Subject: Walking robots for our gait laboratory

Hello,

We run a university gait and balance group and need a bipedal research humanoid for our own experiments and those of partner laboratories. We expect to build 40 a year. Our controllers are written for 23 driven axes: six in each leg, four in each arm, one at the waist and two in the neck.

It should stand about one metre tall and weigh 9.5 kg, so that one person can lift it. It must walk at 0.3 m/s, stand on one leg, kick a ball, and crouch with the hip bent 80 degrees and the knee 130. The hands needn't grip, but each must carry 0.2 kg hung on it at arm's length. It works indoors on level floors.

It must run for 20 minutes on a charge at an average of 160 W. Our chargers and bench supplies are set up for 18.5 V packs, and the pack must change without tools. Our control computer is a Pico-ITX board, 100 x 72 mm. Its ports must stay within reach while the robot is closed.

Students will work beside it. A stop button on the robot must cut all drives and leave the computer running, and releasing it must not start anything. The robot hangs from our gantry by two M5 eye bolts, which must take three times its weight when it falls. Drives wear out, so any of them must be replaceable with ordinary hand tools.

Please aim for 15,000 euros each in parts and labour. A small precision metal shop will make it. We can't pay for moulds or dies at this number, and the shop has no aluminium welder.

Regards,
Laboratory manager

# The design

## What one leg has to hold

The hard case is standing on one leg. My mass estimate is 5 kg for the trunk, arms and head and 2.95 kg for each leg, and the hands carry 0.4 kg more. With the hips 114 mm apart, the standing hip's roll axis holds 9.81 x (5.4 x 0.057 + 2.95 x 0.114) = 6.3 N m for as long as the experiment lasts.

The second case is a stumble onto the toe. The toe's edge lies 152 mm ahead of the ankle, so the whole weight asks for 11.3 x 9.81 x 0.152 = 16.8 N m. Walking at 0.3 m/s in 100 mm steps leaves a third of a second a step. If the knee folds and stretches 30 degrees in that time, it moves at 180 degrees a second.

## Buying the joints

A joint of our own with a strain wave gear costs perhaps 600 euros. Twenty-three of them make 13,800 euros, nearly the whole cost aim. I buy smart servo modules with motor, spur gears, encoder and bus in one case, and put each directly on its axis. I take two fifths of stall torque as what they hold for long.

- Hip roll and pitch, knees and ankles: ten of 20.6 N m and 250 degrees a second, which hold 8.2 N m. The next class down stalls at 15.7 and holds 6.3, so it has no margin at the hip and stalls on the toe.
- Hip yaw, waist and shoulder pitch: five of 15.7 N m, in the same case outline.
- Shoulder roll: two of 9.8 N m, which hold 3.9. The load is 0.2 x 9.81 x 0.327 = 0.6 N m, and the 0.6 kg arm adds about 0.9.
- Arm twist, elbow and neck: six of 2.9 N m, which hold 1.2. The elbow needs about 0.6.

## Axes that cross

A metre of height puts the hip at 505 mm: 84 to the ankle, 211 for the shin and 210 for the thigh. If roll and pitch were stacked, each pair would lose at least 42 mm, the 21 mm noses of two cases. That is 84 mm out of hip and ankle together. I let roll and pitch cross at both places. The pitch servo hangs in a folded fork, at the ankle in two, and the roll servo stands behind it at the hip and ahead of it at the ankle.

The thigh is two 3.42 mm plates, 62 mm apart, on discs at both ends of the hip and knee shafts. Its brace sits at the front only, so the back stays open for the folding shin. The shin is a 32 mm tube.

## Keeping the leg off the servo's shaft

Where a servo drives a leg or the trunk from one end only, its 8 mm shaft would have to carry the link. A stalled hip pitch servo and the body's weight tilt the joint with 24 N m, which is 32 x 24,000 / (π x 8³) = 477 MPa in that shaft. Hip yaw, hip roll and waist therefore get a thin four-point contact bearing, 38.1 x 47.625 mm, round the output disc. It bears 38 N m of tilt, and the servo only turns the link.

All its rings are set in retaining compound. At the hips they are also clamped, in plates 9.53 mm thick. A shim of 0.3, 0.38 or 0.46 mm, picked to the measured gap, keeps the disc's screws from preloading the bearing. At ankle roll, a small ball bearing in a rear upright holds the gimbal's other end.

## Metal without welds, shells without moulds

Flat plates are laser-cut from 6061, and the mill adds bearing seats, feet and pockets. Folded brackets are 5052, which takes the tight bends that 6061-T6 tends to crack in. Holes that must line up across a bend are drilled after folding. Turned plugs and a flange join the tubes, with cross screws and dowels where another shop would weld. The shin and elbow tongues and the ankle's stub axles are 7075.

Moulding the shells would need a tool for each shape, and the brief rules that out. They are sintered in PA12, smoothed and painted. Breastplate, head and hands have a 1.8 mm skin, stiffened by its curves.

## A chest built round the pack and the computer

The pack is 105 mm long and the computer 100, so the chest's sides stand 112 mm apart inside. The pack lies on the base, with the computer on a shelf above it and the controller board ahead. It is 58 mm deep, so its bay reaches 24 mm behind the frame. Two bumpers on the back stand 5 mm further out than the pack's door, so that the robot doesn't lie on it. One folded sheet makes the front wall, deck and switch panel, and takes the gantry's eye bolts. The computer's ports look out through windows in the back shell.

The stop button has two closed contacts. Each holds off the clear input of a latch, and each latch holds on one of two switches in series in the servo supply. Pressing the button or breaking its lead clears them. Only a new start command sets them again. The computer is fed from ahead of those switches.

## Leads that cross moving joints

A leg draws 2.3 + 5 x 3 = 17 A at lasting torque, but a bus plug is good for 10 A. The leg's lead is spliced behind each plug, so a plug carries only its own servo. Each leg has a 25 A fuse and a latching plug on the board's back. Fingers reach that plug through the windows in the chest's sides once the pack is out. Leads pass the base and deck in slit grommets. At the ankle an eye on the shin tube guides the lead beside the tongue.

## Assembly and repair

The pelvis comes first: the floor with its hip bearings, three servos, the roof, then the hip blocks. Each leg is built aside and hung on its block with three M4 screws and two dowels. The chest goes onto the waist tube, the leads of legs and waist are plugged in, and the pack and its door close the bay. The head and the arms come last.

A key reaches the front screws of the hip yaw servos through two holes in each hip block, and those of the waist servo through notches in its flange. These servos come out with their bearings still bonded. The pack has a plug, two hook-and-loop straps and a snap-on door.

## Check against the brief

- Axes: met, 23 in the split asked for.
- Height: met, 996 mm standing straight.
- Mass, 9.5 kg: missed. I estimate 10.7 kg and 0.2 kg of leads. The servos alone are 10 x 335 + 5 x 310 + 2 x 150 + 6 x 85 = 5,710 g, and smaller ones than the ten would fail the leg cases. At shoulder pitch the 150 g class would hold the arm's 1.5 N m and save 2 x 160 = 320 g, which isn't in the model and would still miss. Will the laboratory accept about 10.9 kg? One person can still lift that.
- Crouch: the angles are met, hip 90 degrees and knee 145. The ankle stops at 35, so on flat feet at the brief's angles the trunk leans back 130 - 80 - 35 = 15 degrees. Balance and the knees' lasting load there must be worked out, then tested.
- Walking at 0.3 m/s and kicking: to be tested.
- Standing on one leg: met with the legs side by side, 6.3 N m of 8.2. I estimate 8 N m at the top of a kick and 8.5 with the legs spread wide, which is above the lasting rating, so that pose must be short. How long the servo bears it must be asked of its maker and capped in the controller.
- 0.2 kg on each hand: met, by the torques above.
- 20 minutes at 160 W: met by the sum with a new pack, not shown with an aged one. Lithium polymer cells should keep a fifth of their charge, so the pack must hold 160 / 3 / 0.8 = 67 Wh. One of 55.5 Wh would be 0.1 kg lighter, but would last only 0.8 x 20.8 = 16.6 minutes. The pack of 18.5 V and 3.7 Ah holds 68.4 Wh and lasts 0.8 x 68.4 / 160 x 60 = 20.5 minutes. Beyond the fifth that stays in the cells there is almost no reserve. A loss of 3% with age uses it up, so the maker's figures for aged cells must show 67 Wh, or the pack must grow. The run is then to be tested.
- 18.5 V, and a pack change without tools: met.
- Computer and ports: met.
- Stop button: to be tested on each robot; the circuit is laid out for it.
- Students beside it: pinching at knees and hips isn't ruled out yet; gaps or guards must be worked out.
- Gantry, three times the weight: to be tested. The deck sees about 120 MPa.
- Drives replaceable with hand tools: met except at the waist, with hex keys, a screwdriver, and a hammer and punch for the pins in servo cases, discs, shin tubes and waist tube. The waist has no shim, so a new servo's disc height could preload the bonded bearing; a shim must be added there.
- 15,000 euros: not costed. Quotes for the servos and the shop's work must be summed before release. Bought servos, one large case outline, laser-cut plates and the absence of moulds serve it.

Two weak spots remain. The servos have no brakes, so the robot sinks when the stop is pressed and should hang on its gantry. The manual and a label above the stop button say that the drives run only with the gantry hooked on, its lines no slacker than the experiment needs. The lightened foot gives about 2 mm at the toe with the ankle at stall, an estimate still to be tested.

Open points, not yet in the model that follows:

- Mass of 9.5 kg: release waits for the laboratory's answer.
- Waist shim, pinching, crouch, time on one leg above the lasting rating, run time and cost: release waits for the work named above.

design.py (build123d, millimetres) builds the pieces and their assembly, and ends with product, the parts list, where each made piece names the folder of its shop programs. Its other words: bodies: what moves as one, the first standing still; joins: how the copies of a body hold; joints: a tree, each at 0 in the pose drawn; after: joints that move first; cables: drawn only; order: each copy with the way it comes from, and how far; show: about six seconds of the product at work; yearly: how many are made in a year; spec: the ratings, loads, sizes and flows of such a product; drives: what moves each axis; tools: tool points with their payload; balances: it walks, flies, swims or balances; tolerances: datums, sizes and fits that matter, by piece. Part 1 of 4:

FILE: design.py
"""Light: a one-metre research biped with 23 servo axes.

Sizes are those of the robot standing with its arms down: x to its left, -y ahead, z up.
"""

import math
from bisect import bisect
from collections import defaultdict, namedtuple
from functools import cache
from itertools import accumulate

from build123d import *


X, Y, Z = Vector(1, 0, 0), Vector(0, 1, 0), Vector(0, 0, 1)
SIDES = {"right": -1, "left": 1}
ON_BASE = (Align.CENTER, Align.CENTER, Align.MIN)

# ---------------------------------------------------------------- skeleton
ANKLE_Z, SHIN, THIGH, HIP_X = 84, 211, 210, 57
KNEE_Z = ANKLE_Z + SHIN
HIP_Z = KNEE_Z + THIGH
SPINE_Y = 5  # shoulders and neck stand this far behind the waist axis
SHOULDER_X, SHOULDER_Z, NECK_Z = 120, 792, 881

STANCE = {
    "waist": 11, "neck yaw": -8, "neck pitch": 9,
    "right hip yaw": 18, "right hip roll": 12, "right hip pitch": 5, "right knee": 12,
    "left hip yaw": -12, "left hip pitch": 6, "left knee": 14,
    "right shoulder pitch": 28, "right shoulder roll": 18, "right arm twist": 25, "right elbow": 65,
    "left shoulder pitch": 36, "left shoulder roll": 7, "left arm twist": 78, "left elbow": 58,
}

# ---------------------------------------------------------------- stock and fits
SHEET, LEG_SHEET, THICK, PLATE, HIP_PLATE = 2.28, 2.66, 3.42, 6.35, 9.53
BEND_RADIUS = {SHEET: 2.4, LEG_SHEET: 3, THICK: 3.5}
CLEARANCE = {2.5: 2.9, 3: 3.4, 4: 4.5}
PITCH = {2.5: 0.45, 3: 0.5, 4: 0.7}
SINK = 5.7  # seat of an ISO 10642 M2.5 head
LEAD_IN = 0.4
SLIP = 0.04  # comes off a spigot
PRESS = 0.005  # goes on a bearing's journal: k5
BOND = 0.03  # play for retaining compound, on the diameter
FORK_PLAY = 0.2  # between a servo and each cheek of a folded bracket; the screws draw the cheeks home
DOWEL, SMALL_DOWEL = 3, 2  # ISO 2338 pins clock the links
TIGHT, EASY = -0.02, 0.03  # on a reamed hole that holds a pin, and on one that slips over a pin or pilot
SLOT_PLAY = 0.6  # where a second pin or a shoulder already places a piece, the pin's hole is a slot, this much longer than wide
PIN_UNDER = 0.2  # a pin's end stays this far inside its hole
TAPPING_PILOT = 2.4
POCKET_DEPTH = PLATE - 2  # of the pockets that lighten a plate from below
CLINCH_HOLE, STANDOFF_LENGTH = 4.2, 6  # the hole takes an M3 clinch nut or standoff

# ---------------------------------------------------------------- servo modules
# The output axis is z and the tail points to -y. Two lobes carry a through shaft; half is from the middle to a mounting face.
Servo = namedtuple("Servo", "half flange width body nose tail ears gap gap_floor shaft hub hub_holes disc proud circle pilot thread dowel face_holes side_holes tail_holes sockets")
LARGE = Servo(half=24, flange=8, width=50, body=38, nose=21, tail=64, ears=-12, gap=16, gap_floor=15, shaft=8, hub=(17, 12), hub_holes=(-5, 5), disc=28, proud=7, circle=22, pilot=10, thread=3, dowel=DOWEL,
              face_holes=[(x, y) for y in (-20, -58) for x in (-21, 21)], side_holes=[(y, z) for z in (-20, 20) for y in (-28, -46)], tail_holes=[], sockets=[(1, -34, 7), (-1, -34, 7)])
MEDIUM = Servo(half=18, flange=5, width=40, body=30, nose=16, tail=47, ears=-26, gap=10, gap_floor=11, shaft=6, hub=None, hub_holes=(), disc=24, proud=5, circle=18, pilot=0, thread=2.5, dowel=SMALL_DOWEL,
               face_holes=[(x, -35) for x in (-17, 17)], side_holes=[], tail_holes=[], sockets=[(1, -22, 6.5), (1, -22, -6.5)])
SMALL = Servo(half=20, flange=5, width=40, body=30, nose=12, tail=33, ears=12, gap=10, gap_floor=12, shaft=6, hub=(6, 13), hub_holes=(-3.5, 3.5), disc=24, proud=5, circle=18, pilot=8, thread=2.5, dowel=SMALL_DOWEL,
              face_holes=[(x, y) for y in (5, -11, -27) for x in (-17, 17)], side_holes=[], tail_holes=[(x, z) for z in (-12, 12) for x in (-9, 9)], sockets=[(1, -20, 5), (-1, -20, 5)])
CASE_DOWELS = [(x, -27) for x in (-14, 14)]  # in the output face of a roll or trunk servo
DISC_GAP, PILOT_HEIGHT, PILOT_RECESS, CASE_EDGE = 0.5, 2, 2.3, 0.8
CASE_RIBS, CASE_LABEL = (-22, -45), (-53, 6, 16)  # across a large servo's flanks; the label's place, height and width
CAP_SCREWS = [(x, -56) for x in (-12, 12)]  # their heads show in a roll servo's cap
PLUG_SIZE, SOCKET_DEPTH = (11, 10, 7.8), 3  # keyed four-pole bus plug
PANEL_SOCKET, PANEL_FLANGE = (14, 13, 9), 1.5  # takes a bus plug in a sheet
# Over the jacket. PTFE cores are 1.7 across in 18 AWG and 1.95 in 16 AWG, and the RS-485 pair lies in the gaps between them:
# a trunk lead has four of 16 AWG, a leg's two of 16 AWG, and the others two of 18 AWG.
TRUNK_LEAD, LEG_LEAD, BUS_LEAD = 5.6, 4.8, 4.2
PACK_LEAD, CAMERA_LEAD, POWER_LEAD, DATA_LEAD, SWITCH_LEAD, SPEAKER_LEAD = 4, 4, 3.3, 2.5, 2, 1.5

Ring = namedtuple("Ring", "bore inner outside width")
# A KAA15XL0 four-point contact bearing goes round the disc at waist, hip yaw and hip roll. It bears 38 N m of tilt, against
# 24 N m from the hip pitch servo at stall and the body's weight, so that no servo's shaft is bent by its link
JOINT_BEARING = Ring(38.1, 41.3, 47.625, 4.76)
IDLER_BEARING = Ring(8, 10.6, 16, 5)  # 688
BEARING_GAP = LARGE.proud - PLATE  # a disc stands this far out of the plate that carries its servo
# Its rings are set in retaining compound. At the waist the compound also fills a gap at the journal's shoulder, so that
# neither the plate's thickness nor the disc's screws can preload the bearing.
JOINT_SEAT, SEAT_BORE = JOINT_BEARING.outside + BOND, 45
JOURNAL, JOURNAL_SHOULDER, SHOULDER_GAP = JOINT_BEARING.bore - BOND, 40.5, 0.1
# At the hips, which carry the legs, both rings are also clamped: they stand a little out of seat and journal. A shim on the disc,
# picked from 0.3, 0.38 and 0.46 to the gap as measured, keeps the disc's screws from preloading the bearing
CLAMP_GAP, SHIM = 0.1, 0.38
RETAINER_D, RETAINER_EAR, RETAINER_ANGLES = 55, 8, (55, 125, 207, 270, 333)  # its screws stand on its rim
CLAMP_CIRCLE, CLAMP_BORE, CLAMP_ANGLES, CLAMP_COUNTERBORE = 33.2, LARGE.disc + 0.6, range(30, 360, 60), (5.3, 2.7)  # DIN 974 counterbores for M2.5
# The plate, and the depths of its seat and of the case screws' counterbores; the journal's shoulder and end, from the link's face on the disc
Housing = namedtuple("Housing", "plate seat well shoulder end")
WAIST_HOUSING = Housing(PLATE, JOINT_BEARING.width, 3.4, BEARING_GAP - SHOULDER_GAP, 5.4)
HIP_SEAT, HIP_SHOULDER = JOINT_BEARING.width - CLAMP_GAP, LARGE.proud + SHIM - HIP_PLATE - CLAMP_GAP
HIP_HOUSING = Housing(HIP_PLATE, HIP_SEAT, 2.6, HIP_SHOULDER, HIP_SHOULDER + HIP_SEAT)
DISC_RECESS, PILOT_HOLE = LARGE.disc + 0.1, LARGE.pilot + 0.5
CASE_COUNTERBORE, KEY_WAY = (6, 3.4), 6.4  # for an M3 cap screw; the hole or notch through which one is taken out

# ---------------------------------------------------------------- legs
FORK_IN, HIP_FORK_IN = 27, 28  # from the pitch axis to the inside of a fork's back, at ankle and hip
FORK_OUT, HIP_FORK_OUT = FORK_IN + LEG_SHEET, HIP_FORK_IN + THICK
FORK_TOP, FORK_TAB, FORK_SHOULDER, FORK_NOTCH = 14, 29, -8, 22  # an ankle fork's back is cut away beside its round tab, where the lead comes in
ROLL_HUB = 6  # between the hip fork and the roll disc
FRONT_UPRIGHT_Y, ROLL_SERVO_Y = FORK_OUT + BEARING_GAP, HIP_FORK_OUT + ROLL_HUB + SHIM + LARGE.proud
ROLL_PLATE_Y = ROLL_SERVO_Y - HIP_PLATE
ROLL_PLATE_HALF, ROLL_PLATE_FOOT = 32, -32  # it ends above the thigh's back swing
HIP_FORK_TOP = 20
THIGH_IN = LARGE.half + LARGE.proud  # half the room between the thigh plates
SOLE, SOLE_HOLE = 2, 8
FOOT_TOP = SOLE + PLATE
FOOT_EDGE = 2
# Left foot, from under the ankle: x, y and the corner's radius.
FOOT_OUTLINE = [(-47, 78, 12), (-47, -75, 8), (-54, -85, 10), (-54, -152, 24), (64, -152, 36), (64, -92, 14), (53, -77, 8), (42, 22, 10), (61, 37, 10), (61, 78, 18)]
FOOT_WINDOW = [(-27, 26, 6), (-27, -74, 8), (-37, -88, 10), (-37, -134, 12), (47, -134, 20), (47, -98, 12), (33, -80, 10), (27, -30, 20), (27, 26, 6)]
HEEL_WINDOW = [(-32, 62, 5), (-32, 50, 5), (46, 50, 5), (46, 62, 5)]
SENSOR_RECESSES = [(-18, -143), (20, -143), (-20, 70), (22, 70)]  # for the optional force sensors
SENSOR_RECESS, SENSOR_DEPTH = 26, 1.5
# Under the foot plate: the centres of a pocket's ends, and its width. The rails stay solid about the front upright, where they are bent most
FOOT_POCKETS = [((-45.5, -94), (-44.5, -128), 11), ((55.5, -100), (53, -124), 11), ((-37, 4), (-37, 24), 13), ((-18, 38), (18, 38), 15), ((-39.5, 50), (-39.5, 65), 9), ((53, 43), (53.5, 62), 9)]
UPRIGHT_SCREW_X, UPRIGHT_DOWEL_X, UPRIGHT_PIN = 33, 39.5, 3.5  # the pins stand so far out of the foot plate
UPRIGHT_HEIGHT = ANKLE_Z - FOOT_TOP
MOUNT_HALF, UPRIGHT_HALF = 27, 43  # of a plate on a servo's face, and over an upright's feet
UPRIGHT_BASE = [(MOUNT_HALF, -LARGE.tail - 1, 4), (MOUNT_HALF, -UPRIGHT_HEIGHT), (UPRIGHT_HALF, -UPRIGHT_HEIGHT), (UPRIGHT_HALF, -68, 6)]
FRONT_UPRIGHT_TOP, REAR_UPRIGHT_TOP = [(29, -40, 20), (MOUNT_HALF, 4, 5)], [(11, 14, 13)]
REAR_UPRIGHT_WINDOW = [(26, -53, 4), (11, -17, 6)]
MOUNT_WINDOW, FORK_WINDOW, CRADLE_WINDOW = (0, -44, 26, 22, 6), (0, -36, 26, 30, 5), (0, -36, 26, 24, 6)
DISC_ROOM = LARGE.disc / 2 + 1
STUB_FLANGE, STUB_STEP = 4, 0.5
STUB_FLOAT, IDLER_SEAT = 0.8, IDLER_BEARING.outside + 0.012  # the outer ring slides in its seat, so that the roll servo alone places the gimbal
REAR_UPRIGHT_Y = FORK_OUT + STUB_FLANGE + STUB_STEP + STUB_FLOAT
CRADLE_IN = 67
TUBE_WALL, COLLAR, SPIGOT = 2, 6, 18
TUBE_SCREWS, TUBE_DOWEL = (4.5, 13.5), 9  # from the tube's end
PLUG_CIRCLE, PLUG_BORE = 20, 14
SHIN_D, SHIN_TUBE = 32, 92
SHIN_BORE = 18  # the heads of the hub's screws lie in it
SHIN_TOP = KNEE_Z - CRADLE_IN - LEG_SHEET - COLLAR
SHIN_BOTTOM = SHIN_TOP - SHIN_TUBE
SHIN_COLLAR_D, SHIN_COLLAR = 34, 8
SHIN_TONGUE = (15, 22, -2)  # thickness, width, and how far it passes the shaft
SMALL_TONGUE = (9, 16, 7.5)
HUB_PLAY = 0.05  # of a hub in its tongue's slot
THIGH_OUTLINE = [(17, 16, 16), (-17, 16, 16), (-17, -20, 60), (-15, -50, 60), (-15, 34 - THIGH, 30), (-38, 6 - THIGH, 6), (-38, -14 - THIGH, 4), (-8, -18 - THIGH, 20),
                 (18, -18 - THIGH, 17), (18, 16 - THIGH, 40), (11, 44 - THIGH, 80), (6, -66, 80), (17, -20, 40)]
COVER_MIDDLE, COVER_SCREW, COVER_SCREW_Y = 122, 43, -10
GUIDE_D, GUIDE_EYE, GUIDE_TAB, GUIDE_NECK = 36, (-14, 30), 15, 8  # the eye stands toward the other leg, so that the lead drops beside the tongue
GUIDE_HOLE, GUIDE_BORE = 9, 6  # for a grommet in which the lead slides
COVER_HALF, COVER_FRONT, COVER_WALL, COVER_SLOT = 54, -17, 3, (50, 8)
STRAP_Y, STRAP_DEPTH, STRAP_SCREWS = -33.5, 9, (0.5, -8.5)
STRAP_OUTLINE = [(12, -16, 6), (17, -13, 6), (THIGH_IN, -13), (THIGH_IN, 5), (17, 5, 4), (11, -2, 4)]
BLOCK_Z, BLOCK_HEIGHT, BLOCK_D = HIP_Z + 32, 12, 54
BLOCK_BOSS = 5.5  # it reaches through the bearing's retainer
BLOCK_SCREWS, BLOCK_DOWELS, BLOCK_COUNTERBORE = (-14, 0, 14), (-7, 7), (6, 8)

# ---------------------------------------------------------------- pelvis and waist
BLOCK_FACE = BLOCK_Z + BLOCK_HEIGHT + BLOCK_BOSS
FLOOR_TOP = BLOCK_FACE + SHIM + LARGE.proud
FLOOR_Z, PELVIS_SERVO_Z, ROOF_Z = FLOOR_TOP - HIP_PLATE, FLOOR_TOP + LARGE.half, FLOOR_TOP + 2 * LARGE.half
PELVIS_HALF, FLOOR_NOSE, FLOOR_CORNER, ROOF_NOSE = 86, 29, 20, 28
FLOOR_WINDOWS = [(0, -3, 42, 32, 8), (0, 24, 26, 36, 4), (0, 43, 142, 16, 6)]
ROOF_WINDOWS = [(0, 44, 28, 22, 6), *((s * (HIP_X - 7), 36, 48, 30, 6) for s in (-1, 1))]
BACK_WINDOWS = [(x, 0, 26, 36, 6) for x in (-HIP_X + 2, 0, HIP_X - 2)]
WAIST_SOCKET_X = HIP_X / 2
WAIST_Z = ROOF_Z + LARGE.proud
HOOD_FRONT, HOOD_BACK, HOOD_RISE, HOOD_SCREW_Y = 31, 66, 11, 40  # the cover over the servos' tails
HOOD_NOTCH = (26, 28, 6)  # in its cheeks, at the hip yaw servos' plugs
TUBE_D = 30  # waist and forearms
WAIST_WALL, WAIST_FOOT = 4, 13  # the flange's screws are tapped into its wall, which is bored thin above that height
FLANGE_D, FLANGE_RIM, FLANGE_NECK, FLANGE_HEIGHT = 58, 2, 38, 18
FLANGE_BORE, FLANGE_FLOOR, FLANGE_SEAT, FLANGE_SCREW_Z = TUBE_D + 0.1, 3.4, 7, 13.5
FLANGE_SCREW_ANGLES = (30, 150, 270)

# ---------------------------------------------------------------- chest
BASE_Z, BASE_HALF, SIDE_FRONT, FRAME_BACK, BAY_BACK = 686, 56, -10, 62, 86  # the battery's bay reaches further back than the frame above it
BASE_TOP, BASE_MIDDLE, SIDE_X = BASE_Z + PLATE, BASE_Z + PLATE / 2, BASE_HALF + THICK
SKIRT_Z = BASE_Z - 1.5  # sides and bulkhead reach a little below the base
WAIST_TUBE = BASE_Z - COLLAR - WAIST_Z - FLANGE_SEAT
SHOULDER_SERVO_X = 66
LEDGE_Z, DECK_Z = SHOULDER_Z - LARGE.width / 2, SHOULDER_Z + LARGE.width / 2
DECK_TOP = DECK_Z + SHEET
WALL_Y, PANEL_Y, PANEL_Z = -14, 61, 797  # bulkhead's front, and its switch panel
SHELF_Z, SHELF_BACK, SHELF_LIP, SHELF_WINDOW = 745, 53, 15, (0, 20, 66, 40, 8)
SHELF_SCREWS = [(y, SHELF_Z + 10) for y in (14, 42)]
SIDE_OUTLINE = [(SIDE_FRONT, SKIRT_Z, 3), (BAY_BACK, SKIRT_Z, 3), (BAY_BACK, SHELF_Z - 1, 3), (FRAME_BACK, SHELF_Z - 1), (FRAME_BACK, LEDGE_Z + 1), (24, LEDGE_Z + 1),
                (24, 759.5, 1), (8, 759.5, 4), (SIDE_FRONT, SHELF_Z, 6)]
SIDE_WINDOW, SIDE_SCREWS = (40.5, 717, 67, 38, 8), (7, 78)  # fingers reach the legs' plugs through it
BASE_WINDOW, STRAP_SLOT = (0, 56.5, 68, 39, 4), (17, 5, 1)
BASE_POCKETS = [((x, 38), (x, 66), 15) for x in (-45, 45)]
BULKHEAD_HALF, PANEL_HALF, PANEL_BOTTOM, BULKHEAD_SCREW_X = 52, 38, 783, 47
BULKHEAD_OUTLINE = [(16.5, 712, 2), (16.5, 725, 2), (38.5, 725, 2), (38.5, 696, 3), (42.5, 692, 3), (42.5, SKIRT_Z, 2), (BULKHEAD_HALF, SKIRT_Z, 2), (BULKHEAD_HALF, 770, 3), (PANEL_HALF, 770, 2), (PANEL_HALF, 812), (BULKHEAD_HALF, 812), (BULKHEAD_HALF, 825)]
BULKHEAD_WINDOWS = [(0, 753, 64, 20, 6), *((x, 780, 13, 20, 4) for x in (-27, 27))]
DECK_WINGS = (25, 56)  # where the deck lies on the shoulder servos
SHELL_SCREWS_LOW, SHELL_SCREWS_TOP = [(x, 0) for x in (-37, 37)], [(x, -1) for x in (-30, 30)]
BACK_SCREWS_TOP, BACK_SCREW_SIDE = [(x, 46) for x in (-30, 30)], (55.5, 752.5)
TETHER_POINTS, TETHER_HOLE = [(x, 28) for x in (-31, 31)], 6.4  # M5 clinch nuts for the eye bolts of a gantry
# The holes for the leads of legs and waist, by x, and their leads. The plugs pass the base's window, and the leads slide through gates into the holes
BASE_LEADS, BASE_LEAD_Y, BASE_LEAD_HOLE, LEAD_GATE = {-24: TRUNK_LEAD, 0: BUS_LEAD, 24: TRUNK_LEAD}, 24, 10, 6.5
NECK_LEAD_HOLE, GROMMET_HOLE, GROMMET_RIM, GROMMET_LIP, GROMMET_BORE_X = (-15, 47), 14, 1.5, 1.2, 3  # the hole lies behind the neck yaw servo's plug
# Five 3.7 Ah cells, 92 x 55 x 8, lie on each other in a hard case, with protection board and socket: 234 Wh a litre over all
BATTERY, BATTERY_CORNER, PAD = (105, 58, 48), 3, 2
BATTERY_FRONT, BATTERY_Y = BAY_BACK - BATTERY[1], BAY_BACK - BATTERY[1] / 2
BATTERY_STOPS = [(x, BATTERY_FRONT - DOWEL / 2) for x in (-12, 12)]
BATTERY_PLUG, BATTERY_SOCKET, BATTERY_PLUG_Y = (10.3, 21.2, 26), 8, 40  # XT90: its size, how deep it goes into the pack's end, and where
STRAP_X, STRAP_BAND = 42.5, (16, 1.2)
COMPUTER, COMPUTER_Y = (100, 72, 1.6), 27  # Pico-ITX
COMPUTER_TOP = SHELF_Z + STANDOFF_LENGTH + COMPUTER[2]
COMPUTER_HOLES = [(x, y) for y in (-32, 14) for x in (-44, 44)]
# USB 2, USB 3, Ethernet, HDMI: x, the socket's width and height, and the window that passes its plug's moulded body.
PORTS = [(-29, 15, 15.5, (17, 18)), (-10, 15, 15.5, (17, 18)), (11, 16, 13.5, (17.5, 15.5)), (33, 15, 6, (22, 12))]
BOARD, BOARD_Z = (100, 68, 1.6), 734
BOARD_BACK = WALL_Y + SHEET - STANDOFF_LENGTH
BOARD_FACE = BOARD_BACK - BOARD[2]
BOARD_HOLES = [(x, y) for y in (-29.5, 29.5) for x in (-45.5, 45.5)]
BOARD_PORTS = {"pack plus": (44.5, -11), "pack minus": (44.5, -20.5), "main switch": (50, 3.5), "right arm": (-50, 17), "left arm": (50, 17), "neck": (25.5, 34), "computer": (-25.5, 34),
               "stop": (-42, 1), "speaker": (-12, 29.5), "audio": (-2.5, 29.5), "link": (10.5, 29.5), "inertial unit": (-42, -9)}
REAR_PORTS = {"right leg": (-27.5, -21.5), "waist": (0, -28), "left leg": (27.5, -21.5)}  # on the board's back: they are plugged from the battery's bay
PACK_LEAD_HOLE, LEG_PLUG_HOLE = 4.4, 1.8  # for 10 AWG, and for a Mega-Fit header's pins and peg
LEG_PLUG_PINS, LEG_PLUG_PEG = [(x, y) for y in (-2.85, 2.85) for x in (-5.7, 0, 5.7)], (8.18, 5.62)  # from its middle
LEG_SOCKET, LEG_PLUG, LEG_MATED, WAIST_MATED = (17.8, 12.5, 14.8), (15.8, 10.5, 21), 24, 16.5  # Mega-Fit 2 x 3; it and the waist's VH plug stand so far from the board when mated
IMU, IMU_Z, IMU_SCREW = (30, 20, 10), 721.5, 10
SPEAKER_D, SPEAKER_DEPTH, SPEAKER_Z, SPEAKER_SCREW = 40, 14, 789, 12
ROCKER_X, ROCKER_BODY, ROCKER_HOLE = 20, (19, 12.7, 11), (19.8, 13)  # the cut-out of a 21 x 15 snap-in rocker in 2 to 3 mm sheet
STOP_X, STOP_HOLE, STOP_KEY = -20, 16, (1.7, 9.8)  # 16 mm panel hole, and its keyway's width and reach
STOP_LABEL, STOP_LABEL_Z = (74, 12, 0.8), 817  # on the back shell, above the stop button
BUMPER, BUMPER_X, BUMPER_Z = (6, 29, 15), 55, 755  # thickness, rise, height
SHELL_WALL, SHELL_SEAT = 2.5, 3.7
SKIN = 1.8  # breastplate, head and hands are stiff by their curves
CHEST_OUTLINE = [(0, 827), (24, 827), (44, 826), (57, 819), (68, 806), (78, 791), (86, 776), (88, 761), (86, 744), (81, 722), (75, 701), (69, 686), (58, 678), (42, 677), (21, 677), (0, 677)]
CHEST_MIDDLE, CHEST_DEPTH, CHEST_FULLNESS = 752, 52, 3
CHEST_ARCH, CHEST_ARCH_HALF = 4, 42  # the lower edge rises over the waist tube
SPEAKER_SLOTS = [(797, 18), (789, 30), (781, 16)]  # height, length
BACK_DEPTH = 5  # of back shell and door, behind the frame
BACK_Y, DOOR_Y = FRAME_BACK + BACK_DEPTH, BAY_BACK + BACK_DEPTH
VENT, VENT_Z, VENT_PITCH, VENTS = (11, 3), 777, 6, 13
DOOR_TOP, SHELL_GAP = SHELF_Z + 2, 0.3
DOOR_ARM, DOOR_BARB, DOOR_GUIDE = (1.8, 14), 1.2, (2.6, 12)  # thickness and height; depth; thickness and length

# ---------------------------------------------------------------- arms
YOKE_X = SHOULDER_SERVO_X + LARGE.half + LARGE.proud
YOKE_IN = MEDIUM.half + MEDIUM.proud + FORK_PLAY
ARM_BRACKET_IN = 50
TWIST_SERVO_Z = SHOULDER_Z - ARM_BRACKET_IN - SHEET - SMALL.half
TWIST_DISC_Z = TWIST_SERVO_Z - SMALL.half - SMALL.proud
ELBOW_TONGUE, ELBOW_FLANGE = 29, 3.7
ELBOW_Z = TWIST_DISC_Z - ELBOW_TONGUE
TWIST_PLATE_NOSE = 16  # the bright plate on the twist servo's face reaches round its disc
FOREARM_IN, FOREARM_Y, FOREARM_TUBE = 22.5, 11, 70
FOREARM_SCALLOP = 4  # between the screws of the bracket's cheeks
FOREARM_TOP = ELBOW_Z - FOREARM_IN - SHEET - COLLAR
WRIST_Z = FOREARM_TOP - FOREARM_TUBE
HAND_SPIGOT, HAND_SCREW, CUFF_WALL, FINGERTIP_WALL = 14, 5, 4, 4
# From the cuff: along the arm; across, the thumb's side negative; from the palm to the back; fullness.
HAND_ROWS = [(0, -20, 20, -20, 21, 2.1), (16, -20, 20, -17, 23, 2.2), (38, -21, 21, -11, 25, 2.4), (64, -23, 23, -9, 28, 2.7), (82, -24, 24, -2, 30, 2.9), (100, -24, 24, 8, 31, 3), (124, -23, 23, 12, 30, 3.2), (152, -20, 20, 13, 28, 3.2)]
THUMB_ROWS = [(36, -14, 0, -2, 12, 2), (58, -21, -1, -11, 11, 2), (76, -25, -5, -14, 7, 2), (96, -26, -9, -12, 3, 2), (118, -26, -11, -10, 3, 2)]
FINGER_GROOVES = (-10, 0, 10)

# ---------------------------------------------------------------- neck and head
NECK_DISC_Z = DECK_Z + SMALL.proud
NECK_D, NECK_TONGUE = 27, 19
NECK_WELL, NECK_FLOOR = 5, 6
HEAD_BRACKET_Z = NECK_Z + SMALL.tail
HEAD_TABS, HEAD_TAB_TOPS, HEAD_BRACKET_HALF = (-34, 30), (966, 933), 19
FACE_SCREWS, CAMERA_SCREWS, SKULL_SCREWS = [(x, 960) for x in (-14, 14)], [(x, 942) for x in (-8, 8)], [(x, 927) for x in (-10, 10)]
# Height; right and left; front and back; fullness.
HEAD_ROWS = [(867, -12, 12, -42, -20, 2), (873, -24, 24, -48, -3, 2.1), (884, -36, 36, -52, 19, 2.2), (898, -45, 45, -55, 35, 2.3), (915, -50, 50, -57, 41, 2.3), (934, -52, 52, -58, 43, 2.3), (996, -52, 52, -56, 45, 2.3)]
CROWN = 48
HEAD_SEAM = 10
JAW_LINE = [(-60, 850), (-60, 871), (-35, 871), (-21, 879), (-6, 892), (8, 897), (60, 899), (60, 850)]
EYE_Z, EYE_X, EYE_Y = 937, 25, -53
EYE, EYE_TURN, EYE_SLANT, EYE_DEPTH = (14, 8.5), 24, 12, 6
LENS_D = 6
CAMERA, CAMERA_LEAD_Z = (24, 22, 9), EYE_Z - 4


# ================================================================ features that many pieces share
Drilling = namedtuple("Drilling", "at along d depth thread thread_depth sink reamed slot", defaults=(0, 0, 0, None, None))


def clear(points, along, screw, depth, sink=0):
    return [Drilling(Vector(p), along, CLEARANCE[screw], depth, sink=sink) for p in points]


def tapped(points, along, thread, depth, blind=False):
    """Blind holes are drilled four pitches deeper than their thread."""
    return [Drilling(Vector(p), along, round(thread - PITCH[thread], 2), depth + 4 * PITCH[thread] * blind, thread, depth) for p in points]


def reamed(points, along, d, depth, blind=False):
    return [Drilling(Vector(p), along, d, depth, reamed="blind" if blind else "through") for p in points]


def slotted(points, along, way, depth, blind=False):
    """Milled slots that slip over a dowel and leave it play along way."""
    return [hole._replace(slot=way) for hole in reamed(points, along, DOWEL + EASY, depth, blind)]


def pin_pair(points, along, depth, blind=False):
    """For two dowels: a round hole places the piece, and a slot that points at it only clocks it."""
    first, second = (Vector(p) for p in points)
    return reamed([first], along, DOWEL + EASY, depth, blind) + slotted([second], along, (second - first).normalized(), depth, blind)


def level(points, z):
    return [(x, y, z) for x, y in points]


def upright(points, y):
    return [(x, y, z) for x, z in points]


def turned_over(points):
    return [(x, -y) for x, y in points]


def slot(width, play):
    with BuildSketch() as sketch:
        SlotCenterToCenter(play, width)
    return sketch.sketch


def pockets(table):
    """Round-ended pockets, each from the centres of its ends and its width."""
    with BuildSketch() as sketch:
        for start, end, width in table:
            SlotCenterPoint((Vector(start) + Vector(end)) / 2, end, width)
    return sketch.sketch


def drill(holes):
    """Cuts a table of holes into the part that is being built."""
    for hole in holes:
        if hole.slot:
            extrude(Plane(hole.at, hole.slot, hole.along) * slot(hole.d, SLOT_PLAY), amount=hole.depth, mode=Mode.SUBTRACT)
            continue
        with Locations(Plane(hole.at, z_dir=hole.along)):
            Cylinder(hole.d / 2, hole.depth, align=ON_BASE, mode=Mode.SUBTRACT)
            if hole.thread:
                Cylinder(hole.thread / 2, hole.thread_depth, align=ON_BASE, mode=Mode.SUBTRACT)
            if hole.sink:
                Cone(hole.sink / 2, hole.d / 2, (hole.sink - hole.d) / 2, align=ON_BASE, mode=Mode.SUBTRACT)


def seats(d, depth, plane, centres):
    """Seats for a bearing's outer ring, with their lead-in, under the plane."""
    with Locations(*[plane.location * Pos(centre) for centre in centres]):
        CounterSinkHole(d / 2, d / 2 + LEAD_IN, depth, 90)


def servo_mount(plane, thickness, well, screws, dowels):
    """Under a plate's outer face: the screws and dowels of the servos on its other face. The dowel holes are reamed in one set-up, to 0.01."""
    with Locations(plane):
        with Locations(*screws):
            CounterBoreHole(CLEARANCE[3] / 2, CASE_COUNTERBORE[0] / 2, well, thickness)
        with Locations(*dowels):
            Hole((DOWEL + EASY) / 2, thickness)


def circle_points(d, angles=range(0, 360, 60)):
    return [(d / 2 * math.cos(math.radians(a)), d / 2 * math.sin(math.radians(a))) for a in angles]


FOUR_OF_SIX, SQUARE, THREE = (60, 120, 240, 300), (45, 135, 225, 315), (0, 120, 240)
PLUG_DOWELS = circle_points(PLUG_CIRCLE, (0, 180))


def disc_dowels(servo):
    """One dowel clocks a link to its encoder's zero."""
    return circle_points(servo.circle, (270,))


def outline(corners):
    """A polygon with rounded corners: x, y and, where it has one, the corner's radius."""
    if sum(a[0] * b[1] - b[0] * a[1] for a, b in zip(corners, [*corners[1:], corners[0]])) < 0:
        corners = corners[::-1]
    face = Face(Wire.make_polygon([c[:2] for c in corners]))
    for x, y, *radius in corners:
        if radius and radius[0]:
            face = face.fillet_2d(radius[0], [face.vertices().sort_by_distance((x, y, 0))[0]])
    return face


def windows(table, mode=Mode.SUBTRACT):
    """Rounded windows (x, y, width, height, radius) in the sketch that is being built."""
    for x, y, *size in table:
        with Locations((x, y)):
            RectangleRounded(*size, mode=mode)


def symmetric(half):
    """Completes the corners of an outline's +x half."""
    return [*half, *((-c[0], *c[1:]) for c in half[::-1] if c[0])]


def folded(path, thickness):
    """The section of a bent sheet: path runs along one face, from corner to corner, and the metal lies to its left."""
    points = [Vector(p) for p in path]
    ways = [(b - a).normalized() for a, b in zip(points, points[1:])]
    near, far = [], []
    for point, before, after in zip(points, [ways[0], *ways], [*ways, ways[-1]]):
        turn, radius = round(before.cross(after).Z), BEND_RADIUS[thickness]
        other = point + Z.cross(before + after if turn else before) * thickness
        near.append((point.X, point.Y, abs(turn) * (radius + thickness * (turn > 0))))
        far.append((other.X, other.Y, abs(turn) * (radius + thickness * (turn < 0))))
    return outline(near + far[::-1])


def keep(shape, plane):
    """Trims the part that is being built to an outline, as seen square to the plane."""
    extrude(plane * shape, amount=1200, both=True, mode=Mode.INTERSECT)


def turned(profile):
    """Revolves corners (radius, z) about z."""
    revolve(Plane.XZ * outline(profile), Axis.Z)


def section(x, y0, y1, z0, z1, n):
    """The outline across X at x: y0 to y1 wide, z0 to z1 high. n: 2 an ellipse, 3 full."""
    y, half, mid, edges = (y0 + y1) / 2, (y1 - y0) / 2, (z0 + z1) / 2, []
    for high in (z1 - mid, z0 - mid):
        turns = [k * math.pi / 400 for k in range(401)]
        rise = [abs(math.sin(t)) ** (2 / n) if 0 < k < 400 else 0 for k, t in enumerate(turns)]
        fine = [Vector(x, y + half * math.copysign(abs(math.cos(t)) ** (2 / n), math.cos(t)), mid + high * r) for t, r in zip(turns, rise)]
        run = [0, *accumulate((b - a).length for a, b in zip(fine, fine[1:]))]
        spots = [(bisect(run, s := run[-1] * k / 12) - 1, s) for k in range(1, 12)]
        points = [fine[0], *(fine[i] + (fine[i + 1] - fine[i]) * ((s - run[i]) / (run[i + 1] - run[i])) for i, s in spots), fine[-1]]
        ways = [Vector(0, 0, way * high).normalized() * (run[-1] / 12) for way in (1, -1)]
        edges.append(Edge.make_spline(points, ways, parameters=list(range(13)), scale=False))
    return Wire(edges)


def between(a, b, x):
    """The row at x, between the rows a and b."""
    return tuple(u + (v - u) * (x - a[0]) / (b[0] - a[0]) for u, v in zip(a, b))


def dome(row, depth):
    """Rows that close the end of a body over depth, from the tip inward."""
    x, y0, y1, z0, z1, n = row
    y, z = (y0 + y1) / 2, (z0 + z1) / 2
    return [(x - depth * (1 - math.sqrt(1 - f * f)), y + (y0 - y) * f, y + (y1 - y) * f, z + (z0 - z) * f, z + (z1 - z) * f, n) for f in (0.12, 0.2, 0.3, 0.4, 0.5, 0.6, 0.7, 0.8, 0.87, 0.93, 0.97, 0.99, 1)]


def even(rows, count=30):
    """Rows at even steps, on curves that pass through the given ones and never overshoot them."""
    steps = [math.hypot(b[0] - a[0], max(abs(v - u) for u, v in zip(a[1:5], b[1:5]))) for a, b in zip(rows, rows[1:])]
    rates = [[(v - u) / h for u, v in zip(a, b)] for a, b, h in zip(rows, rows[1:], steps)]
    slopes = [rates[0], *([2 * p * q / (p + q) if p * q > 0 else 0 for p, q in zip(a, b)] for a, b in zip(rates, rates[1:])), rates[-1]]
    out = []
    for i in range(count):
        s, k = i * sum(steps) / (count - 1), 0
        while k < len(steps) - 1 and s > steps[k]:
            s, k = s - steps[k], k + 1
        t, h = s / steps[k], steps[k]
        out.append([(1 + 2 * t) * (1 - t) ** 2 * a + t * (1 - t) ** 2 * h * p + t * t * (3 - 2 * t) * b + t * t * (t - 1) * h * q for a, b, p, q in zip(rows[k], rows[k + 1], slopes[k], slopes[k + 1])])
    return out


def body(rows, end, at, wall=0.0):
    """A smooth solid along the plane's x through rows, square at the first and domed over end at the last. With wall: the room inside."""
    if wall:
        slope = lambda k, i: (rows[min(k + 1, len(rows) - 1)][i] - rows[max(k - 1, 0)][i]) / (rows[min(k + 1, len(rows) - 1)][0] - rows[max(k - 1, 0)][0])
        rows = [(r[0] - wall * (k == len(rows) - 1), *(r[i] + wall * math.hypot(1, slope(k, i)) * (1 if i % 2 else -1) for i in range(1, 5)), r[5]) for k, r in enumerate(rows)]
    return Solid.make_loft([at * section(*r) for r in even([*rows[:-1], *dome(rows[-1], end - wall)[::-1]])])


# ================================================================ foot and ankle
UPRIGHT_YS = (-FRONT_UPRIGHT_Y - PLATE / 2, REAR_UPRIGHT_Y + PLATE / 2)
FOOT_SCREWS, FOOT_DOWELS = ([(s * x, y) for y in UPRIGHT_YS for s in (-1, 1)] for x in (UPRIGHT_SCREW_X, UPRIGHT_DOWEL_X))


def foot_outline(side):
    with BuildSketch() as foot:
        for corners, mode in ((FOOT_OUTLINE, Mode.ADD), (FOOT_WINDOW, Mode.SUBTRACT), (HEEL_WINDOW, Mode.SUBTRACT)):
            add(outline([(side * x, y, r) for x, y, r in corners]), mode=mode)
    return foot.sketch


def make_left_foot_plate():
    with BuildPart() as plate:
        extrude(foot_outline(1), amount=PLATE)
        fillet(plate.edges().group_by(Axis.Z)[-1], FOOT_EDGE)
        with Locations(*SENSOR_RECESSES):
            Hole(SENSOR_RECESS / 2, SENSOR_DEPTH)
        extrude(pockets(FOOT_POCKETS), amount=POCKET_DEPTH, mode=Mode.SUBTRACT)
        with Locations(Plane.XY.rotated((180, 0, 0))):
            with Locations(*turned_over(FOOT_SCREWS)):
                CounterBoreHole(CLEARANCE[3] / 2, CASE_COUNTERBORE[0] / 2, CASE_COUNTERBORE[1], PLATE)
        drill(reamed(level(FOOT_DOWELS, 0), Z, DOWEL + TIGHT, PLATE))
    return plate.part


def make_right_foot_plate():
    with BuildPart() as plate:
        mirror(make_left_foot_plate(), Plane.YZ)
    return plate.part


def make_sole():
    with BuildPart() as sole:
        extrude(foot_outline(1), amount=SOLE)
        with Locations(*FOOT_SCREWS):
            Hole(SOLE_HOLE / 2)  # the foot's screws come out with the sole on
    return sole.part


# The uprights' feet are milled square and to height from the axis, and stand on dowels, so that the roll axis's two bearings line up
UPRIGHT_FEET = tapped([(x, -UPRIGHT_HEIGHT, PLATE / 2) for x in (-UPRIGHT_SCREW_X, UPRIGHT_SCREW_X)], Y, 3, 10.5, blind=True)
UPRIGHT_FITS = pin_pair([(x, -UPRIGHT_HEIGHT, PLATE / 2) for x in (-UPRIGHT_DOWEL_X, UPRIGHT_DOWEL_X)], Y, UPRIGHT_PIN + 1, blind=True)


def make_front_upright():
    """Stands on the foot and carries the ankle roll servo; the lead passes under its arch."""
    with BuildPart() as upright:
        with BuildSketch():
            add(outline(symmetric(UPRIGHT_BASE + FRONT_UPRIGHT_TOP)))
            Circle(DISC_ROOM, mode=Mode.SUBTRACT)
            windows([MOUNT_WINDOW])
        extrude(amount=PLATE)
        servo_mount(Plane.XY.offset(PLATE), PLATE, CASE_COUNTERBORE[1], LARGE.face_holes, CASE_DOWELS)
        drill(UPRIGHT_FEET + UPRIGHT_FITS)
    return upright.part


def make_rear_upright():
    """Carries the second bearing of the ankle's roll axis."""
    with BuildPart() as upright:
        with BuildSketch():
            add(outline(symmetric(UPRIGHT_BASE + REAR_UPRIGHT_TOP)))
            add(outline(symmetric(REAR_UPRIGHT_WINDOW)), mode=Mode.SUBTRACT)
            Circle(IDLER_BEARING.outside / 2 - 1.5, mode=Mode.SUBTRACT)
        extrude(amount=PLATE)
        seats(IDLER_SEAT, IDLER_BEARING.width, Plane.XY.offset(PLATE), [(0, 0)])  # 688 bearing, H7
        drill(UPRIGHT_FEET + UPRIGHT_FITS)
    return upright.part


def cheek_holes(servo, points, thickness):
    """Holes (y, z) through both cheeks of a bracket that grips a servo's faces."""
    return [hole for s in (-1, 1) for hole in clear([(s * (servo.half + FORK_PLAY + thickness), y, z) for y, z in points], -s * X, servo.thread, thickness)]


def disc_holes(servo):
    """Adds the holes for an output disc's screws to the sketch that is being built."""
    with Locations(*circle_points(servo.circle), *[(0, 0)] * (not servo.pilot)):
        Circle(CLEARANCE[servo.thread] / 2, mode=Mode.SUBTRACT)


def disc_fits(servo, plane, thickness, fit=EASY):
    """The reamed holes for a disc's dowel, with that fit, and for its pilot, from the plane along its normal."""
    dowels = reamed([plane.from_local_coords(p) for p in disc_dowels(servo)], plane.z_dir, servo.dowel + fit, thickness)
    return dowels + reamed([plane.origin], plane.z_dir, servo.pilot + EASY, thickness)


def channel(half, floor, tips, thickness):
    """The section of a U that opens toward +y, with play on a servo of that half width."""
    inside = half + FORK_PLAY
    return folded([(inside, tips), (inside, floor), (-inside, floor), (-inside, tips)], thickness)


def fork(front, inside, thickness, cheek):
    """A U round a hanging pitch servo, its back on the roll axis."""
    with BuildSketch() as back:
        Rectangle(200, 200)
        disc_holes(LARGE)
        windows([FORK_WINDOW])
    with BuildPart() as part:
        extrude(Rot(0, 0, 180) * channel(LARGE.half, -inside, -front, thickness), amount=100, both=True)
        keep(cheek, Plane.YZ)
        keep(back.sketch, Plane.XZ)
    return part.part


ANKLE_FORK_HOLES = cheek_holes(LARGE, [p for p in LARGE.face_holes if p[0] > 0], LEG_SHEET)
# A roll servo's cap covers its shaft's end, so no anvil could back its disc: the dowel is pressed into ankle fork or roll hub, and slips into the disc
ANKLE_FORK_FITS = disc_fits(LARGE, Plane.XZ.offset(-FORK_OUT), LEG_SHEET, TIGHT)


def make_ankle_fork():
    with BuildSketch() as corners:
        with Locations((0, FORK_SHOULDER)):
            Rectangle(80, 40, align=(Align.CENTER, Align.MIN))
        Circle(FORK_TAB / 2, mode=Mode.SUBTRACT)
        fillet(corners.vertices().filter_by_position(Axis.X, -FORK_TAB, FORK_TAB), 3)
    with BuildPart() as notches:
        extrude(Plane.XZ * corners.sketch, amount=-40)
        keep(outline([(FORK_NOTCH, 40), (FORK_NOTCH, FORK_SHOULDER, 2), (40, FORK_SHOULDER), (40, 40)]), Plane.YZ)
    with BuildPart() as part:
        add(fork(12, FORK_IN, LEG_SHEET, outline([(40, FORK_TOP), (12, FORK_TOP, 6), (12, -LARGE.tail, 4), (40, -LARGE.tail)])))
        add(notches.part, mode=Mode.SUBTRACT)
        drill(ANKLE_FORK_HOLES + ANKLE_FORK_FITS)
    return part.part


def spigot(d, start, end):
    """Corners of a spigot with its lead-in, from its root to its end."""
    return [(d / 2, start), (d / 2, end - math.copysign(LEAD_IN, end - start)), (d / 2 - LEAD_IN, end)]


STUB_JOURNAL = STUB_FLANGE + STUB_STEP
STUB_END = STUB_JOURNAL + IDLER_BEARING.width + LEAD_IN
STUB_PILOT = [*spigot(LARGE.pilot, 0, -PILOT_HEIGHT)[::-1], (LARGE.disc / 2, 0)]
STUB_SHAFT = [(LARGE.disc / 2, STUB_FLANGE), (5, STUB_FLANGE), (5, STUB_JOURNAL), *spigot(IDLER_BEARING.bore + PRESS, STUB_JOURNAL, STUB_END)]
STUB_HOLES = tapped([(x, y, 0) for x, y in circle_points(LARGE.circle, THREE)], Z, 3, STUB_FLANGE)


def make_stub_axle():
    # The ankle gimbal's journal in the rear upright
    with BuildPart() as axle:
        turned([(0, -PILOT_HEIGHT), *STUB_PILOT, *STUB_SHAFT, (0, STUB_END)])
        drill(STUB_HOLES)
    return axle.part


# ================================================================ shin
def tube_bore(d):
    """Tube ends are bored to take a plug."""
    return d - 2 * TUBE_WALL + 0.4


def tongue(size, servo, root, axis):
    """Adds a tongue whose slot takes a servo's hub at height axis; the hub's shaft lies along y."""
    thickness, width, past = size
    slot, floor = servo.hub[0] + HUB_PLAY, axis - servo.hub[1] / 2
    with Locations((0, 0, root)):
        Box(width, thickness, axis + past - root, align=ON_BASE)
    opening = symmetric([(slot / 2, floor), (slot / 2, axis + past - LEAD_IN), (slot / 2 + LEAD_IN, axis + past)])
    extrude(Plane.XZ * outline(opening), amount=thickness / 2, both=True, mode=Mode.SUBTRACT)


def tongue_holes(axis):
    """Two screws pass a small tongue's near cheek and the hub, and draw the far cheek on: both cheeks grip."""
    cheek, heights = (SMALL_TONGUE[1] - SMALL.hub[0]) / 2, [axis + z for z in SMALL.hub_holes]
    return clear([(SMALL_TONGUE[1] / 2, 0, z) for z in heights], -X, 3, cheek) + tapped([(-SMALL_TONGUE[1] / 2, 0, z) for z in heights], X, 3, cheek)


def spigot_holes(d, way, bore):
    radius = (tube_bore(d) - SLIP) / 2
    wall = radius - bore / 2 + 0.4
    return tapped([way * radius - Z * z for z in TUBE_SCREWS], -way, 3, wall) + reamed([way * radius - Z * TUBE_DOWEL], -way, DOWEL + TIGHT, wall)


SHIN_AXIS = SHIN_BOTTOM - ANKLE_Z
SHIN_SPIGOT = [*spigot(tube_bore(SHIN_D) - SLIP, 0, -SPIGOT)[::-1], (SHIN_COLLAR_D / 2 - 1, 0), (SHIN_COLLAR_D / 2, 1)]
SHIN_COLLAR_EDGE = [(SHIN_COLLAR_D / 2, SHIN_COLLAR - 1), (SHIN_COLLAR_D / 2 - 1, SHIN_COLLAR)]
SHIN_SCREWS = [(x, 0, 0) for x in LARGE.hub_holes]
SHIN_TONGUE_HOLES = clear(SHIN_SCREWS, Z, 4, SHIN_AXIS - LARGE.hub[1] / 2) + spigot_holes(SHIN_D, -X, SHIN_BORE) + spigot_holes(SHIN_D, X, SHIN_BORE)  # it goes in either way round


def make_shin_tongue():
    """Two M4 screws along the tongue press its end onto the hub with 10 kN: the face stays shut to 28 N m of pitch and 25 N m of roll."""
    with BuildPart() as part:
        turned([(0, 0), (SHIN_BORE / 2, 0), (SHIN_BORE / 2, -SPIGOT), *SHIN_SPIGOT, *SHIN_COLLAR_EDGE, (0, SHIN_COLLAR)])
        tongue(SHIN_TONGUE, LARGE, SHIN_COLLAR, SHIN_AXIS)
        drill(SHIN_TONGUE_HOLES)
    return part.part

def plug_profile(d):
    return [(PLUG_BORE / 2, -SPIGOT), *spigot(tube_bore(d) - SLIP, 0, -SPIGOT)[::-1], (d / 2 - LEAD_IN, 0), (d / 2, LEAD_IN), *spigot(d, 0, COLLAR)[1:], (PLUG_BORE / 2, COLLAR)]


def plug_holes(d):
    face = tapped(level(circle_points(PLUG_CIRCLE, SQUARE), COLLAR), -Z, 3, 7, blind=True) + reamed(level(PLUG_DOWELS, COLLAR), -Z, DOWEL + TIGHT, 8, blind=True)
    return face + spigot_holes(d, Y, PLUG_BORE)


def tube_plug(d):
    with BuildPart() as plug:
        turned(plug_profile(d))
        drill(plug_holes(d))
    return plug.part


def make_shin_plug():
    return tube_plug(SHIN_D)


def make_tube_plug():
    return tube_plug(TUBE_D)


def tube_ends(d, length, wall=TUBE_WALL, plain_foot=False, deep=SPIGOT + 1):
    """Corners of a tube's foot and head, each from the bore to the outside. deep: how far it is bored."""
    inside, bored = d / 2 - wall, tube_bore(d) / 2
    rim = [(d / 2 - LEAD_IN, 0), (d / 2, LEAD_IN)]
    socket = [(inside, deep), (bored, deep), (bored, LEAD_IN), (bored + LEAD_IN, 0), *rim]
    return [(inside, 0), *rim] if plain_foot else socket, [(r, length - z) for r, z in socket]


def wall_holes(d, heights, way=Y):
    return clear([way * d / 2 + Z * z for z in heights], -way, 3, TUBE_WALL + 0.5)


def wall_dowels(d, heights, wall=TUBE_WALL):
    """A tube butts on a shoulder, so its dowels only clock it."""
    return slotted([Y * d / 2 + Z * z for z in heights], -Y, Z, wall + 0.5)


def tube(ends, holes):
    foot, head = ends
    with BuildPart() as part:
        turned(foot + head[::-1])
        drill(holes)
    return part.part


SHIN_TUBE_ENDS = tube_ends(SHIN_D, SHIN_TUBE)
SHIN_TUBE_HOLES = wall_holes(SHIN_D, [*TUBE_SCREWS, *(SHIN_TUBE - z for z in TUBE_SCREWS)])
SHIN_TUBE_FITS = wall_dowels(SHIN_D, [TUBE_DOWEL, SHIN_TUBE - TUBE_DOWEL])


def make_shin_tube():
    return tube(SHIN_TUBE_ENDS, SHIN_TUBE_HOLES + SHIN_TUBE_FITS)


GUIDE_FIT, GUIDE_GATE = SHIN_D + 0.1, LEG_LEAD + 0.6
GUIDE_HOLES = clear([(0, GUIDE_D / 2, PLATE / 2)], -Y, 3, TUBE_WALL + 0.5)


def guide_outline(bore):
    eye, way = Vector(GUIDE_EYE), math.degrees(math.atan2(*GUIDE_EYE[::-1]))
    with BuildSketch() as ring:
        Circle(GUIDE_D / 2)
        SlotCenterPoint(eye / 2, eye, GUIDE_NECK)
        Circle(bore / 2, mode=Mode.SUBTRACT)
        with Locations(eye):
            Circle(GUIDE_TAB / 2)
            Circle(GUIDE_HOLE / 2, mode=Mode.SUBTRACT)
            Rectangle(GUIDE_TAB, GUIDE_GATE, rotation=way, align=(Align.MIN, Align.CENTER), mode=Mode.SUBTRACT)
    return ring.sketch


def make_cable_guide():
    """A ring on the shin tube's foot, turned over for the right leg; the lead is slipped into its eye through the gate."""
    with BuildPart() as guide:
        extrude(guide_outline(GUIDE_FIT), amount=PLATE)
        drill(GUIDE_HOLES)
    return guide.part


def plug_fits(centre, thickness):
    """For a tube plug's two dowels, up from the face that lies on the plug."""
    return pin_pair([Vector(centre) + Vector(p) - Z * thickness for p in PLUG_DOWELS], Z, thickness)


CRADLE_HOLES, CRADLE_FITS = cheek_holes(LARGE, LARGE.face_holes, LEG_SHEET), plug_fits((0, 0, -CRADLE_IN), LEG_SHEET)


def plug_screw_holes(x=0, y=0):
    with Locations(*[(x + u, y + v) for u, v in circle_points(PLUG_CIRCLE, SQUARE)]):
        Circle(CLEARANCE[3] / 2)


def make_knee_cradle():
    with BuildSketch() as cheek:
        add(outline(symmetric([(LARGE.width / 2, -80), (LARGE.width / 2, -13, 4)])))
        Circle(LARGE.disc / 2 + 2, mode=Mode.SUBTRACT)
        windows([CRADLE_WINDOW])
    with BuildPart() as cradle:
        extrude(Plane.XZ * channel(LARGE.half, -CRADLE_IN, 0, LEG_SHEET), amount=40, both=True)
        keep(cheek.sketch, Plane.YZ)
        with BuildSketch(Plane.XY.offset(-CRADLE_IN)):
            plug_screw_holes()
        extrude(amount=-LEG_SHEET, mode=Mode.SUBTRACT)
        drill(CRADLE_HOLES + CRADLE_FITS)
    return cradle.part


# ================================================================ thigh and hip
COVER_SCREWS = [(COVER_SCREW_Y, -COVER_MIDDLE + z) for z in (COVER_SCREW, -COVER_SCREW)]
KNEE_SCREWS = [(STRAP_Y, z - THIGH) for z in STRAP_SCREWS]
THIGH_FITS = [hole for y in (0, -THIGH) for hole in disc_fits(LARGE, Plane((0, y, 0), X, Z), THICK)]


def make_thigh_plate():
    """From the hip's disc to the knee's; x points backward."""
    with BuildPart() as plate:
        with BuildSketch():
            add(outline(THIGH_OUTLINE))
            with Locations((0, 0), (0, -THIGH)):
                disc_holes(LARGE)
            with Locations(*COVER_SCREWS, *KNEE_SCREWS):
                Circle(CLEARANCE[3] / 2, mode=Mode.SUBTRACT)
        extrude(amount=THICK)
        drill(THIGH_FITS)
    return plate.part


def end_pilots(points, depth=8):
    return [Drilling(Vector(s * THIGH_IN, y, z), -s * X, TAPPING_PILOT, depth) for s in (-1, 1) for y, z in points]


def make_thigh_cover():
    """A waisted brace between the thigh plates."""
    quarter = [(15, COVER_HALF - 29, 14), (THIGH_IN, COVER_HALF - 19), (THIGH_IN, COVER_HALF), (THIGH_IN - 5, COVER_HALF, 2), (12, COVER_HALF - 14, 22)]
    with BuildPart() as cover:
        with BuildSketch(Plane.XZ.offset(-COVER_FRONT)):
            add(outline(symmetric([*((x, -z, *r) for x, z, *r in quarter[::-1]), *quarter])))
            SlotOverall(*COVER_SLOT, rotation=90, mode=Mode.SUBTRACT)
        extrude(amount=-COVER_WALL)
        with Locations(*[(s * (THIGH_IN - 4.5), COVER_SCREW_Y - 0.5, z) for s in (-1, 1) for z in (-COVER_SCREW, COVER_SCREW)]):
            Box(9, 9, 10)
        drill(end_pilots([(COVER_SCREW_Y, z) for z in (-COVER_SCREW, COVER_SCREW)]))
    return cover.part


def make_knee_strap():
    """Ties the thigh plates together ahead of the knee; the robot kneels on it."""
    with BuildPart() as strap:
        with BuildSketch(Plane.XZ.offset(-STRAP_Y)):
            add(outline(symmetric(STRAP_OUTLINE)))
        extrude(amount=STRAP_DEPTH / 2, both=True)
        with Locations((0, STRAP_Y + STRAP_DEPTH / 2, 0)):
            Box(2 * THIGH_IN - 20, 6, 40, mode=Mode.SUBTRACT)  # room for the lead
        drill(end_pilots([(STRAP_Y, z) for z in STRAP_SCREWS]))
    return strap.part


HIP_FORK_HOLES = cheek_holes(LARGE, [p for p in LARGE.face_holes if p[0] > 0 or p[1] > -30], THICK)
HIP_FORK_FITS = disc_fits(LARGE, Plane.XZ.offset(-HIP_FORK_OUT), THICK)


def make_hip_fork():
    """Its back is screwed through the roll hub to the roll disc; its cheeks hook over the pitch servo's discs."""
    slot = DISC_ROOM
    cheek = outline([(40, HIP_FORK_TOP), (-26, HIP_FORK_TOP, 22), (-26, -26, 4), (-slot, -26, 3), (-slot, slot, slot - 1), (slot, slot, slot - 1), (slot, -LARGE.tail, 3), (40, -LARGE.tail)])
    with BuildPart() as part:
        add(fork(-30, HIP_FORK_IN, THICK, cheek))
        drill(HIP_FORK_HOLES + HIP_FORK_FITS)
    return part.part


BLOCK_SCREW_Z = BLOCK_Z + BLOCK_HEIGHT / 2
ROLL_PLATE_SCREWS = [(x, y) for x, y in LARGE.face_holes if y > ROLL_PLATE_FOOT]
RETAINER_SCREWS, CLAMP_SCREWS = circle_points(RETAINER_D, RETAINER_ANGLES), circle_points(CLAMP_CIRCLE, CLAMP_ANGLES)
ROLL_PLATE_HOLES = clear([(x, BLOCK_SCREW_Z - HIP_Z, 0) for x in BLOCK_SCREWS], Z, 4, HIP_PLATE) + tapped(level(RETAINER_SCREWS, HIP_PLATE), -Z, 2.5, 6, blind=True)
ROLL_PLATE_FITS = pin_pair([(x, BLOCK_SCREW_Z - HIP_Z, HIP_PLATE) for x in BLOCK_DOWELS], -Z, HIP_PLATE)


def bearing_mount(plane, housing, centres, screws, dowels):
    seats(JOINT_SEAT, housing.seat, plane, centres)  # KAA15XL0 bearing
    servo_mount(plane, housing.plate, housing.well, screws, dowels)


def make_roll_plate():
    """Hangs behind the hip block. Its bearing carries the leg; the roll servo on its back only turns it, through two dowels."""
    half = [(ROLL_PLATE_HALF - 10, ROLL_PLATE_FOOT, 8), (ROLL_PLATE_HALF, -14, 10), (ROLL_PLATE_HALF, 16, 20), (BLOCK_D / 2, 30, 10), (BLOCK_D / 2, BLOCK_Z + BLOCK_HEIGHT - HIP_Z, 2)]
    with BuildPart() as plate:
        with BuildSketch():
            add(outline(symmetric(half)))
            Circle(SEAT_BORE / 2, mode=Mode.SUBTRACT)
        extrude(amount=HIP_PLATE)
        bearing_mount(Plane.XY.offset(HIP_PLATE), HIP_HOUSING, [(0, 0)], ROLL_PLATE_SCREWS, CASE_DOWELS)
        drill(ROLL_PLATE_HOLES + ROLL_PLATE_FITS)
    return plate.part


RETAINER_HOLES = clear(level(RETAINER_SCREWS, LEG_SHEET), -Z, 2.5, LEG_SHEET, SINK)
CLAMP_RING_HOLES = tapped(level(CLAMP_SCREWS, 0), Z, 2.5, SHEET)


def make_bearing_retainer():
    # Clamps a hip bearing's outer ring; its notches leave the servo's screws free
    with BuildPart() as retainer:
        with BuildSketch():
            Circle(RETAINER_D / 2)
            with Locations(*RETAINER_SCREWS):
                Circle(RETAINER_EAR / 2)
            with Locations(*ROLL_PLATE_SCREWS):
                Circle(KEY_WAY / 2, mode=Mode.SUBTRACT)
            Circle(SEAT_BORE / 2, mode=Mode.SUBTRACT)
        extrude(amount=LEG_SHEET)
        drill(RETAINER_HOLES)
    return retainer.part


def make_clamp_ring():
    # Lies round the disc, and is drawn onto a hip bearing's inner ring by screws through the journal
    with BuildPart() as ring:
        with BuildSketch():
            Circle(JOURNAL_SHOULDER / 2)
            Circle(CLAMP_BORE / 2, mode=Mode.SUBTRACT)
        extrude(amount=SHEET)
        drill(CLAMP_RING_HOLES)
    return ring.part


def make_disc_shim():
    # The dowel places it on a hip servo's disc, with the disc's pilot or the roll hub's recess
    with BuildPart() as shim:
        with BuildSketch():
            Circle(LARGE.disc / 2 - LEAD_IN)
            Circle(PILOT_HOLE / 2, mode=Mode.SUBTRACT)
            with Locations(*circle_points(LARGE.circle), *disc_dowels(LARGE)):
                Circle(CLEARANCE[3] / 2, mode=Mode.SUBTRACT)
        extrude(amount=SHIM)
    return shim.part


def journal(housing, root, way=1):
    # Corners of the ring that goes round a disc and into a joint bearing, from its root; the link's face on the disc is at z = 0
    inside, shoulder, end = DISC_RECESS / 2, housing.shoulder, housing.end
    corners = [(JOURNAL_SHOULDER / 2, root), (JOURNAL_SHOULDER / 2, shoulder), *spigot(JOURNAL, shoulder, end), (inside + LEAD_IN, end), (inside, end - LEAD_IN), (inside, 0)]
    return [(r, way * z) for r, z in corners]


def clamp_holes(back):
    """For the clamp ring's screws, from the link's back face at that height through its journal."""
    points = level(CLAMP_SCREWS, back)
    return [Drilling(Vector(p), Z, *CLAMP_COUNTERBORE) for p in points] + clear(points, Z, 2.5, HIP_HOUSING.end - back)


HUB_JOURNAL = journal(HIP_HOUSING, LEAD_IN - ROLL_HUB)
HUB_BACK = [*spigot(LARGE.pilot - SLIP, -ROLL_HUB, -ROLL_HUB - PILOT_HEIGHT)[::-1], (JOURNAL_SHOULDER / 2 - LEAD_IN, -ROLL_HUB)]
HUB_HOLES = clear(level(circle_points(LARGE.circle), 0), -Z, 3, ROLL_HUB) + reamed(level(disc_dowels(LARGE), 0), -Z, DOWEL + TIGHT, ROLL_HUB)


def make_roll_hub():
    # Between the hip fork and the roll disc; its journal runs in the roll plate's bearing
    with BuildPart() as hub:
        turned([(0, -ROLL_HUB - PILOT_HEIGHT), *HUB_BACK, *HUB_JOURNAL, (PILOT_HOLE / 2, 0), (PILOT_HOLE / 2, -PILOT_RECESS), (0, -PILOT_RECESS)])
        drill(HUB_HOLES + clamp_holes(-ROLL_HUB))
    return hub.part


BLOCK_MIDDLE, BLOCK_BOTTOM = BLOCK_SCREW_Z - BLOCK_FACE, BLOCK_Z - BLOCK_FACE
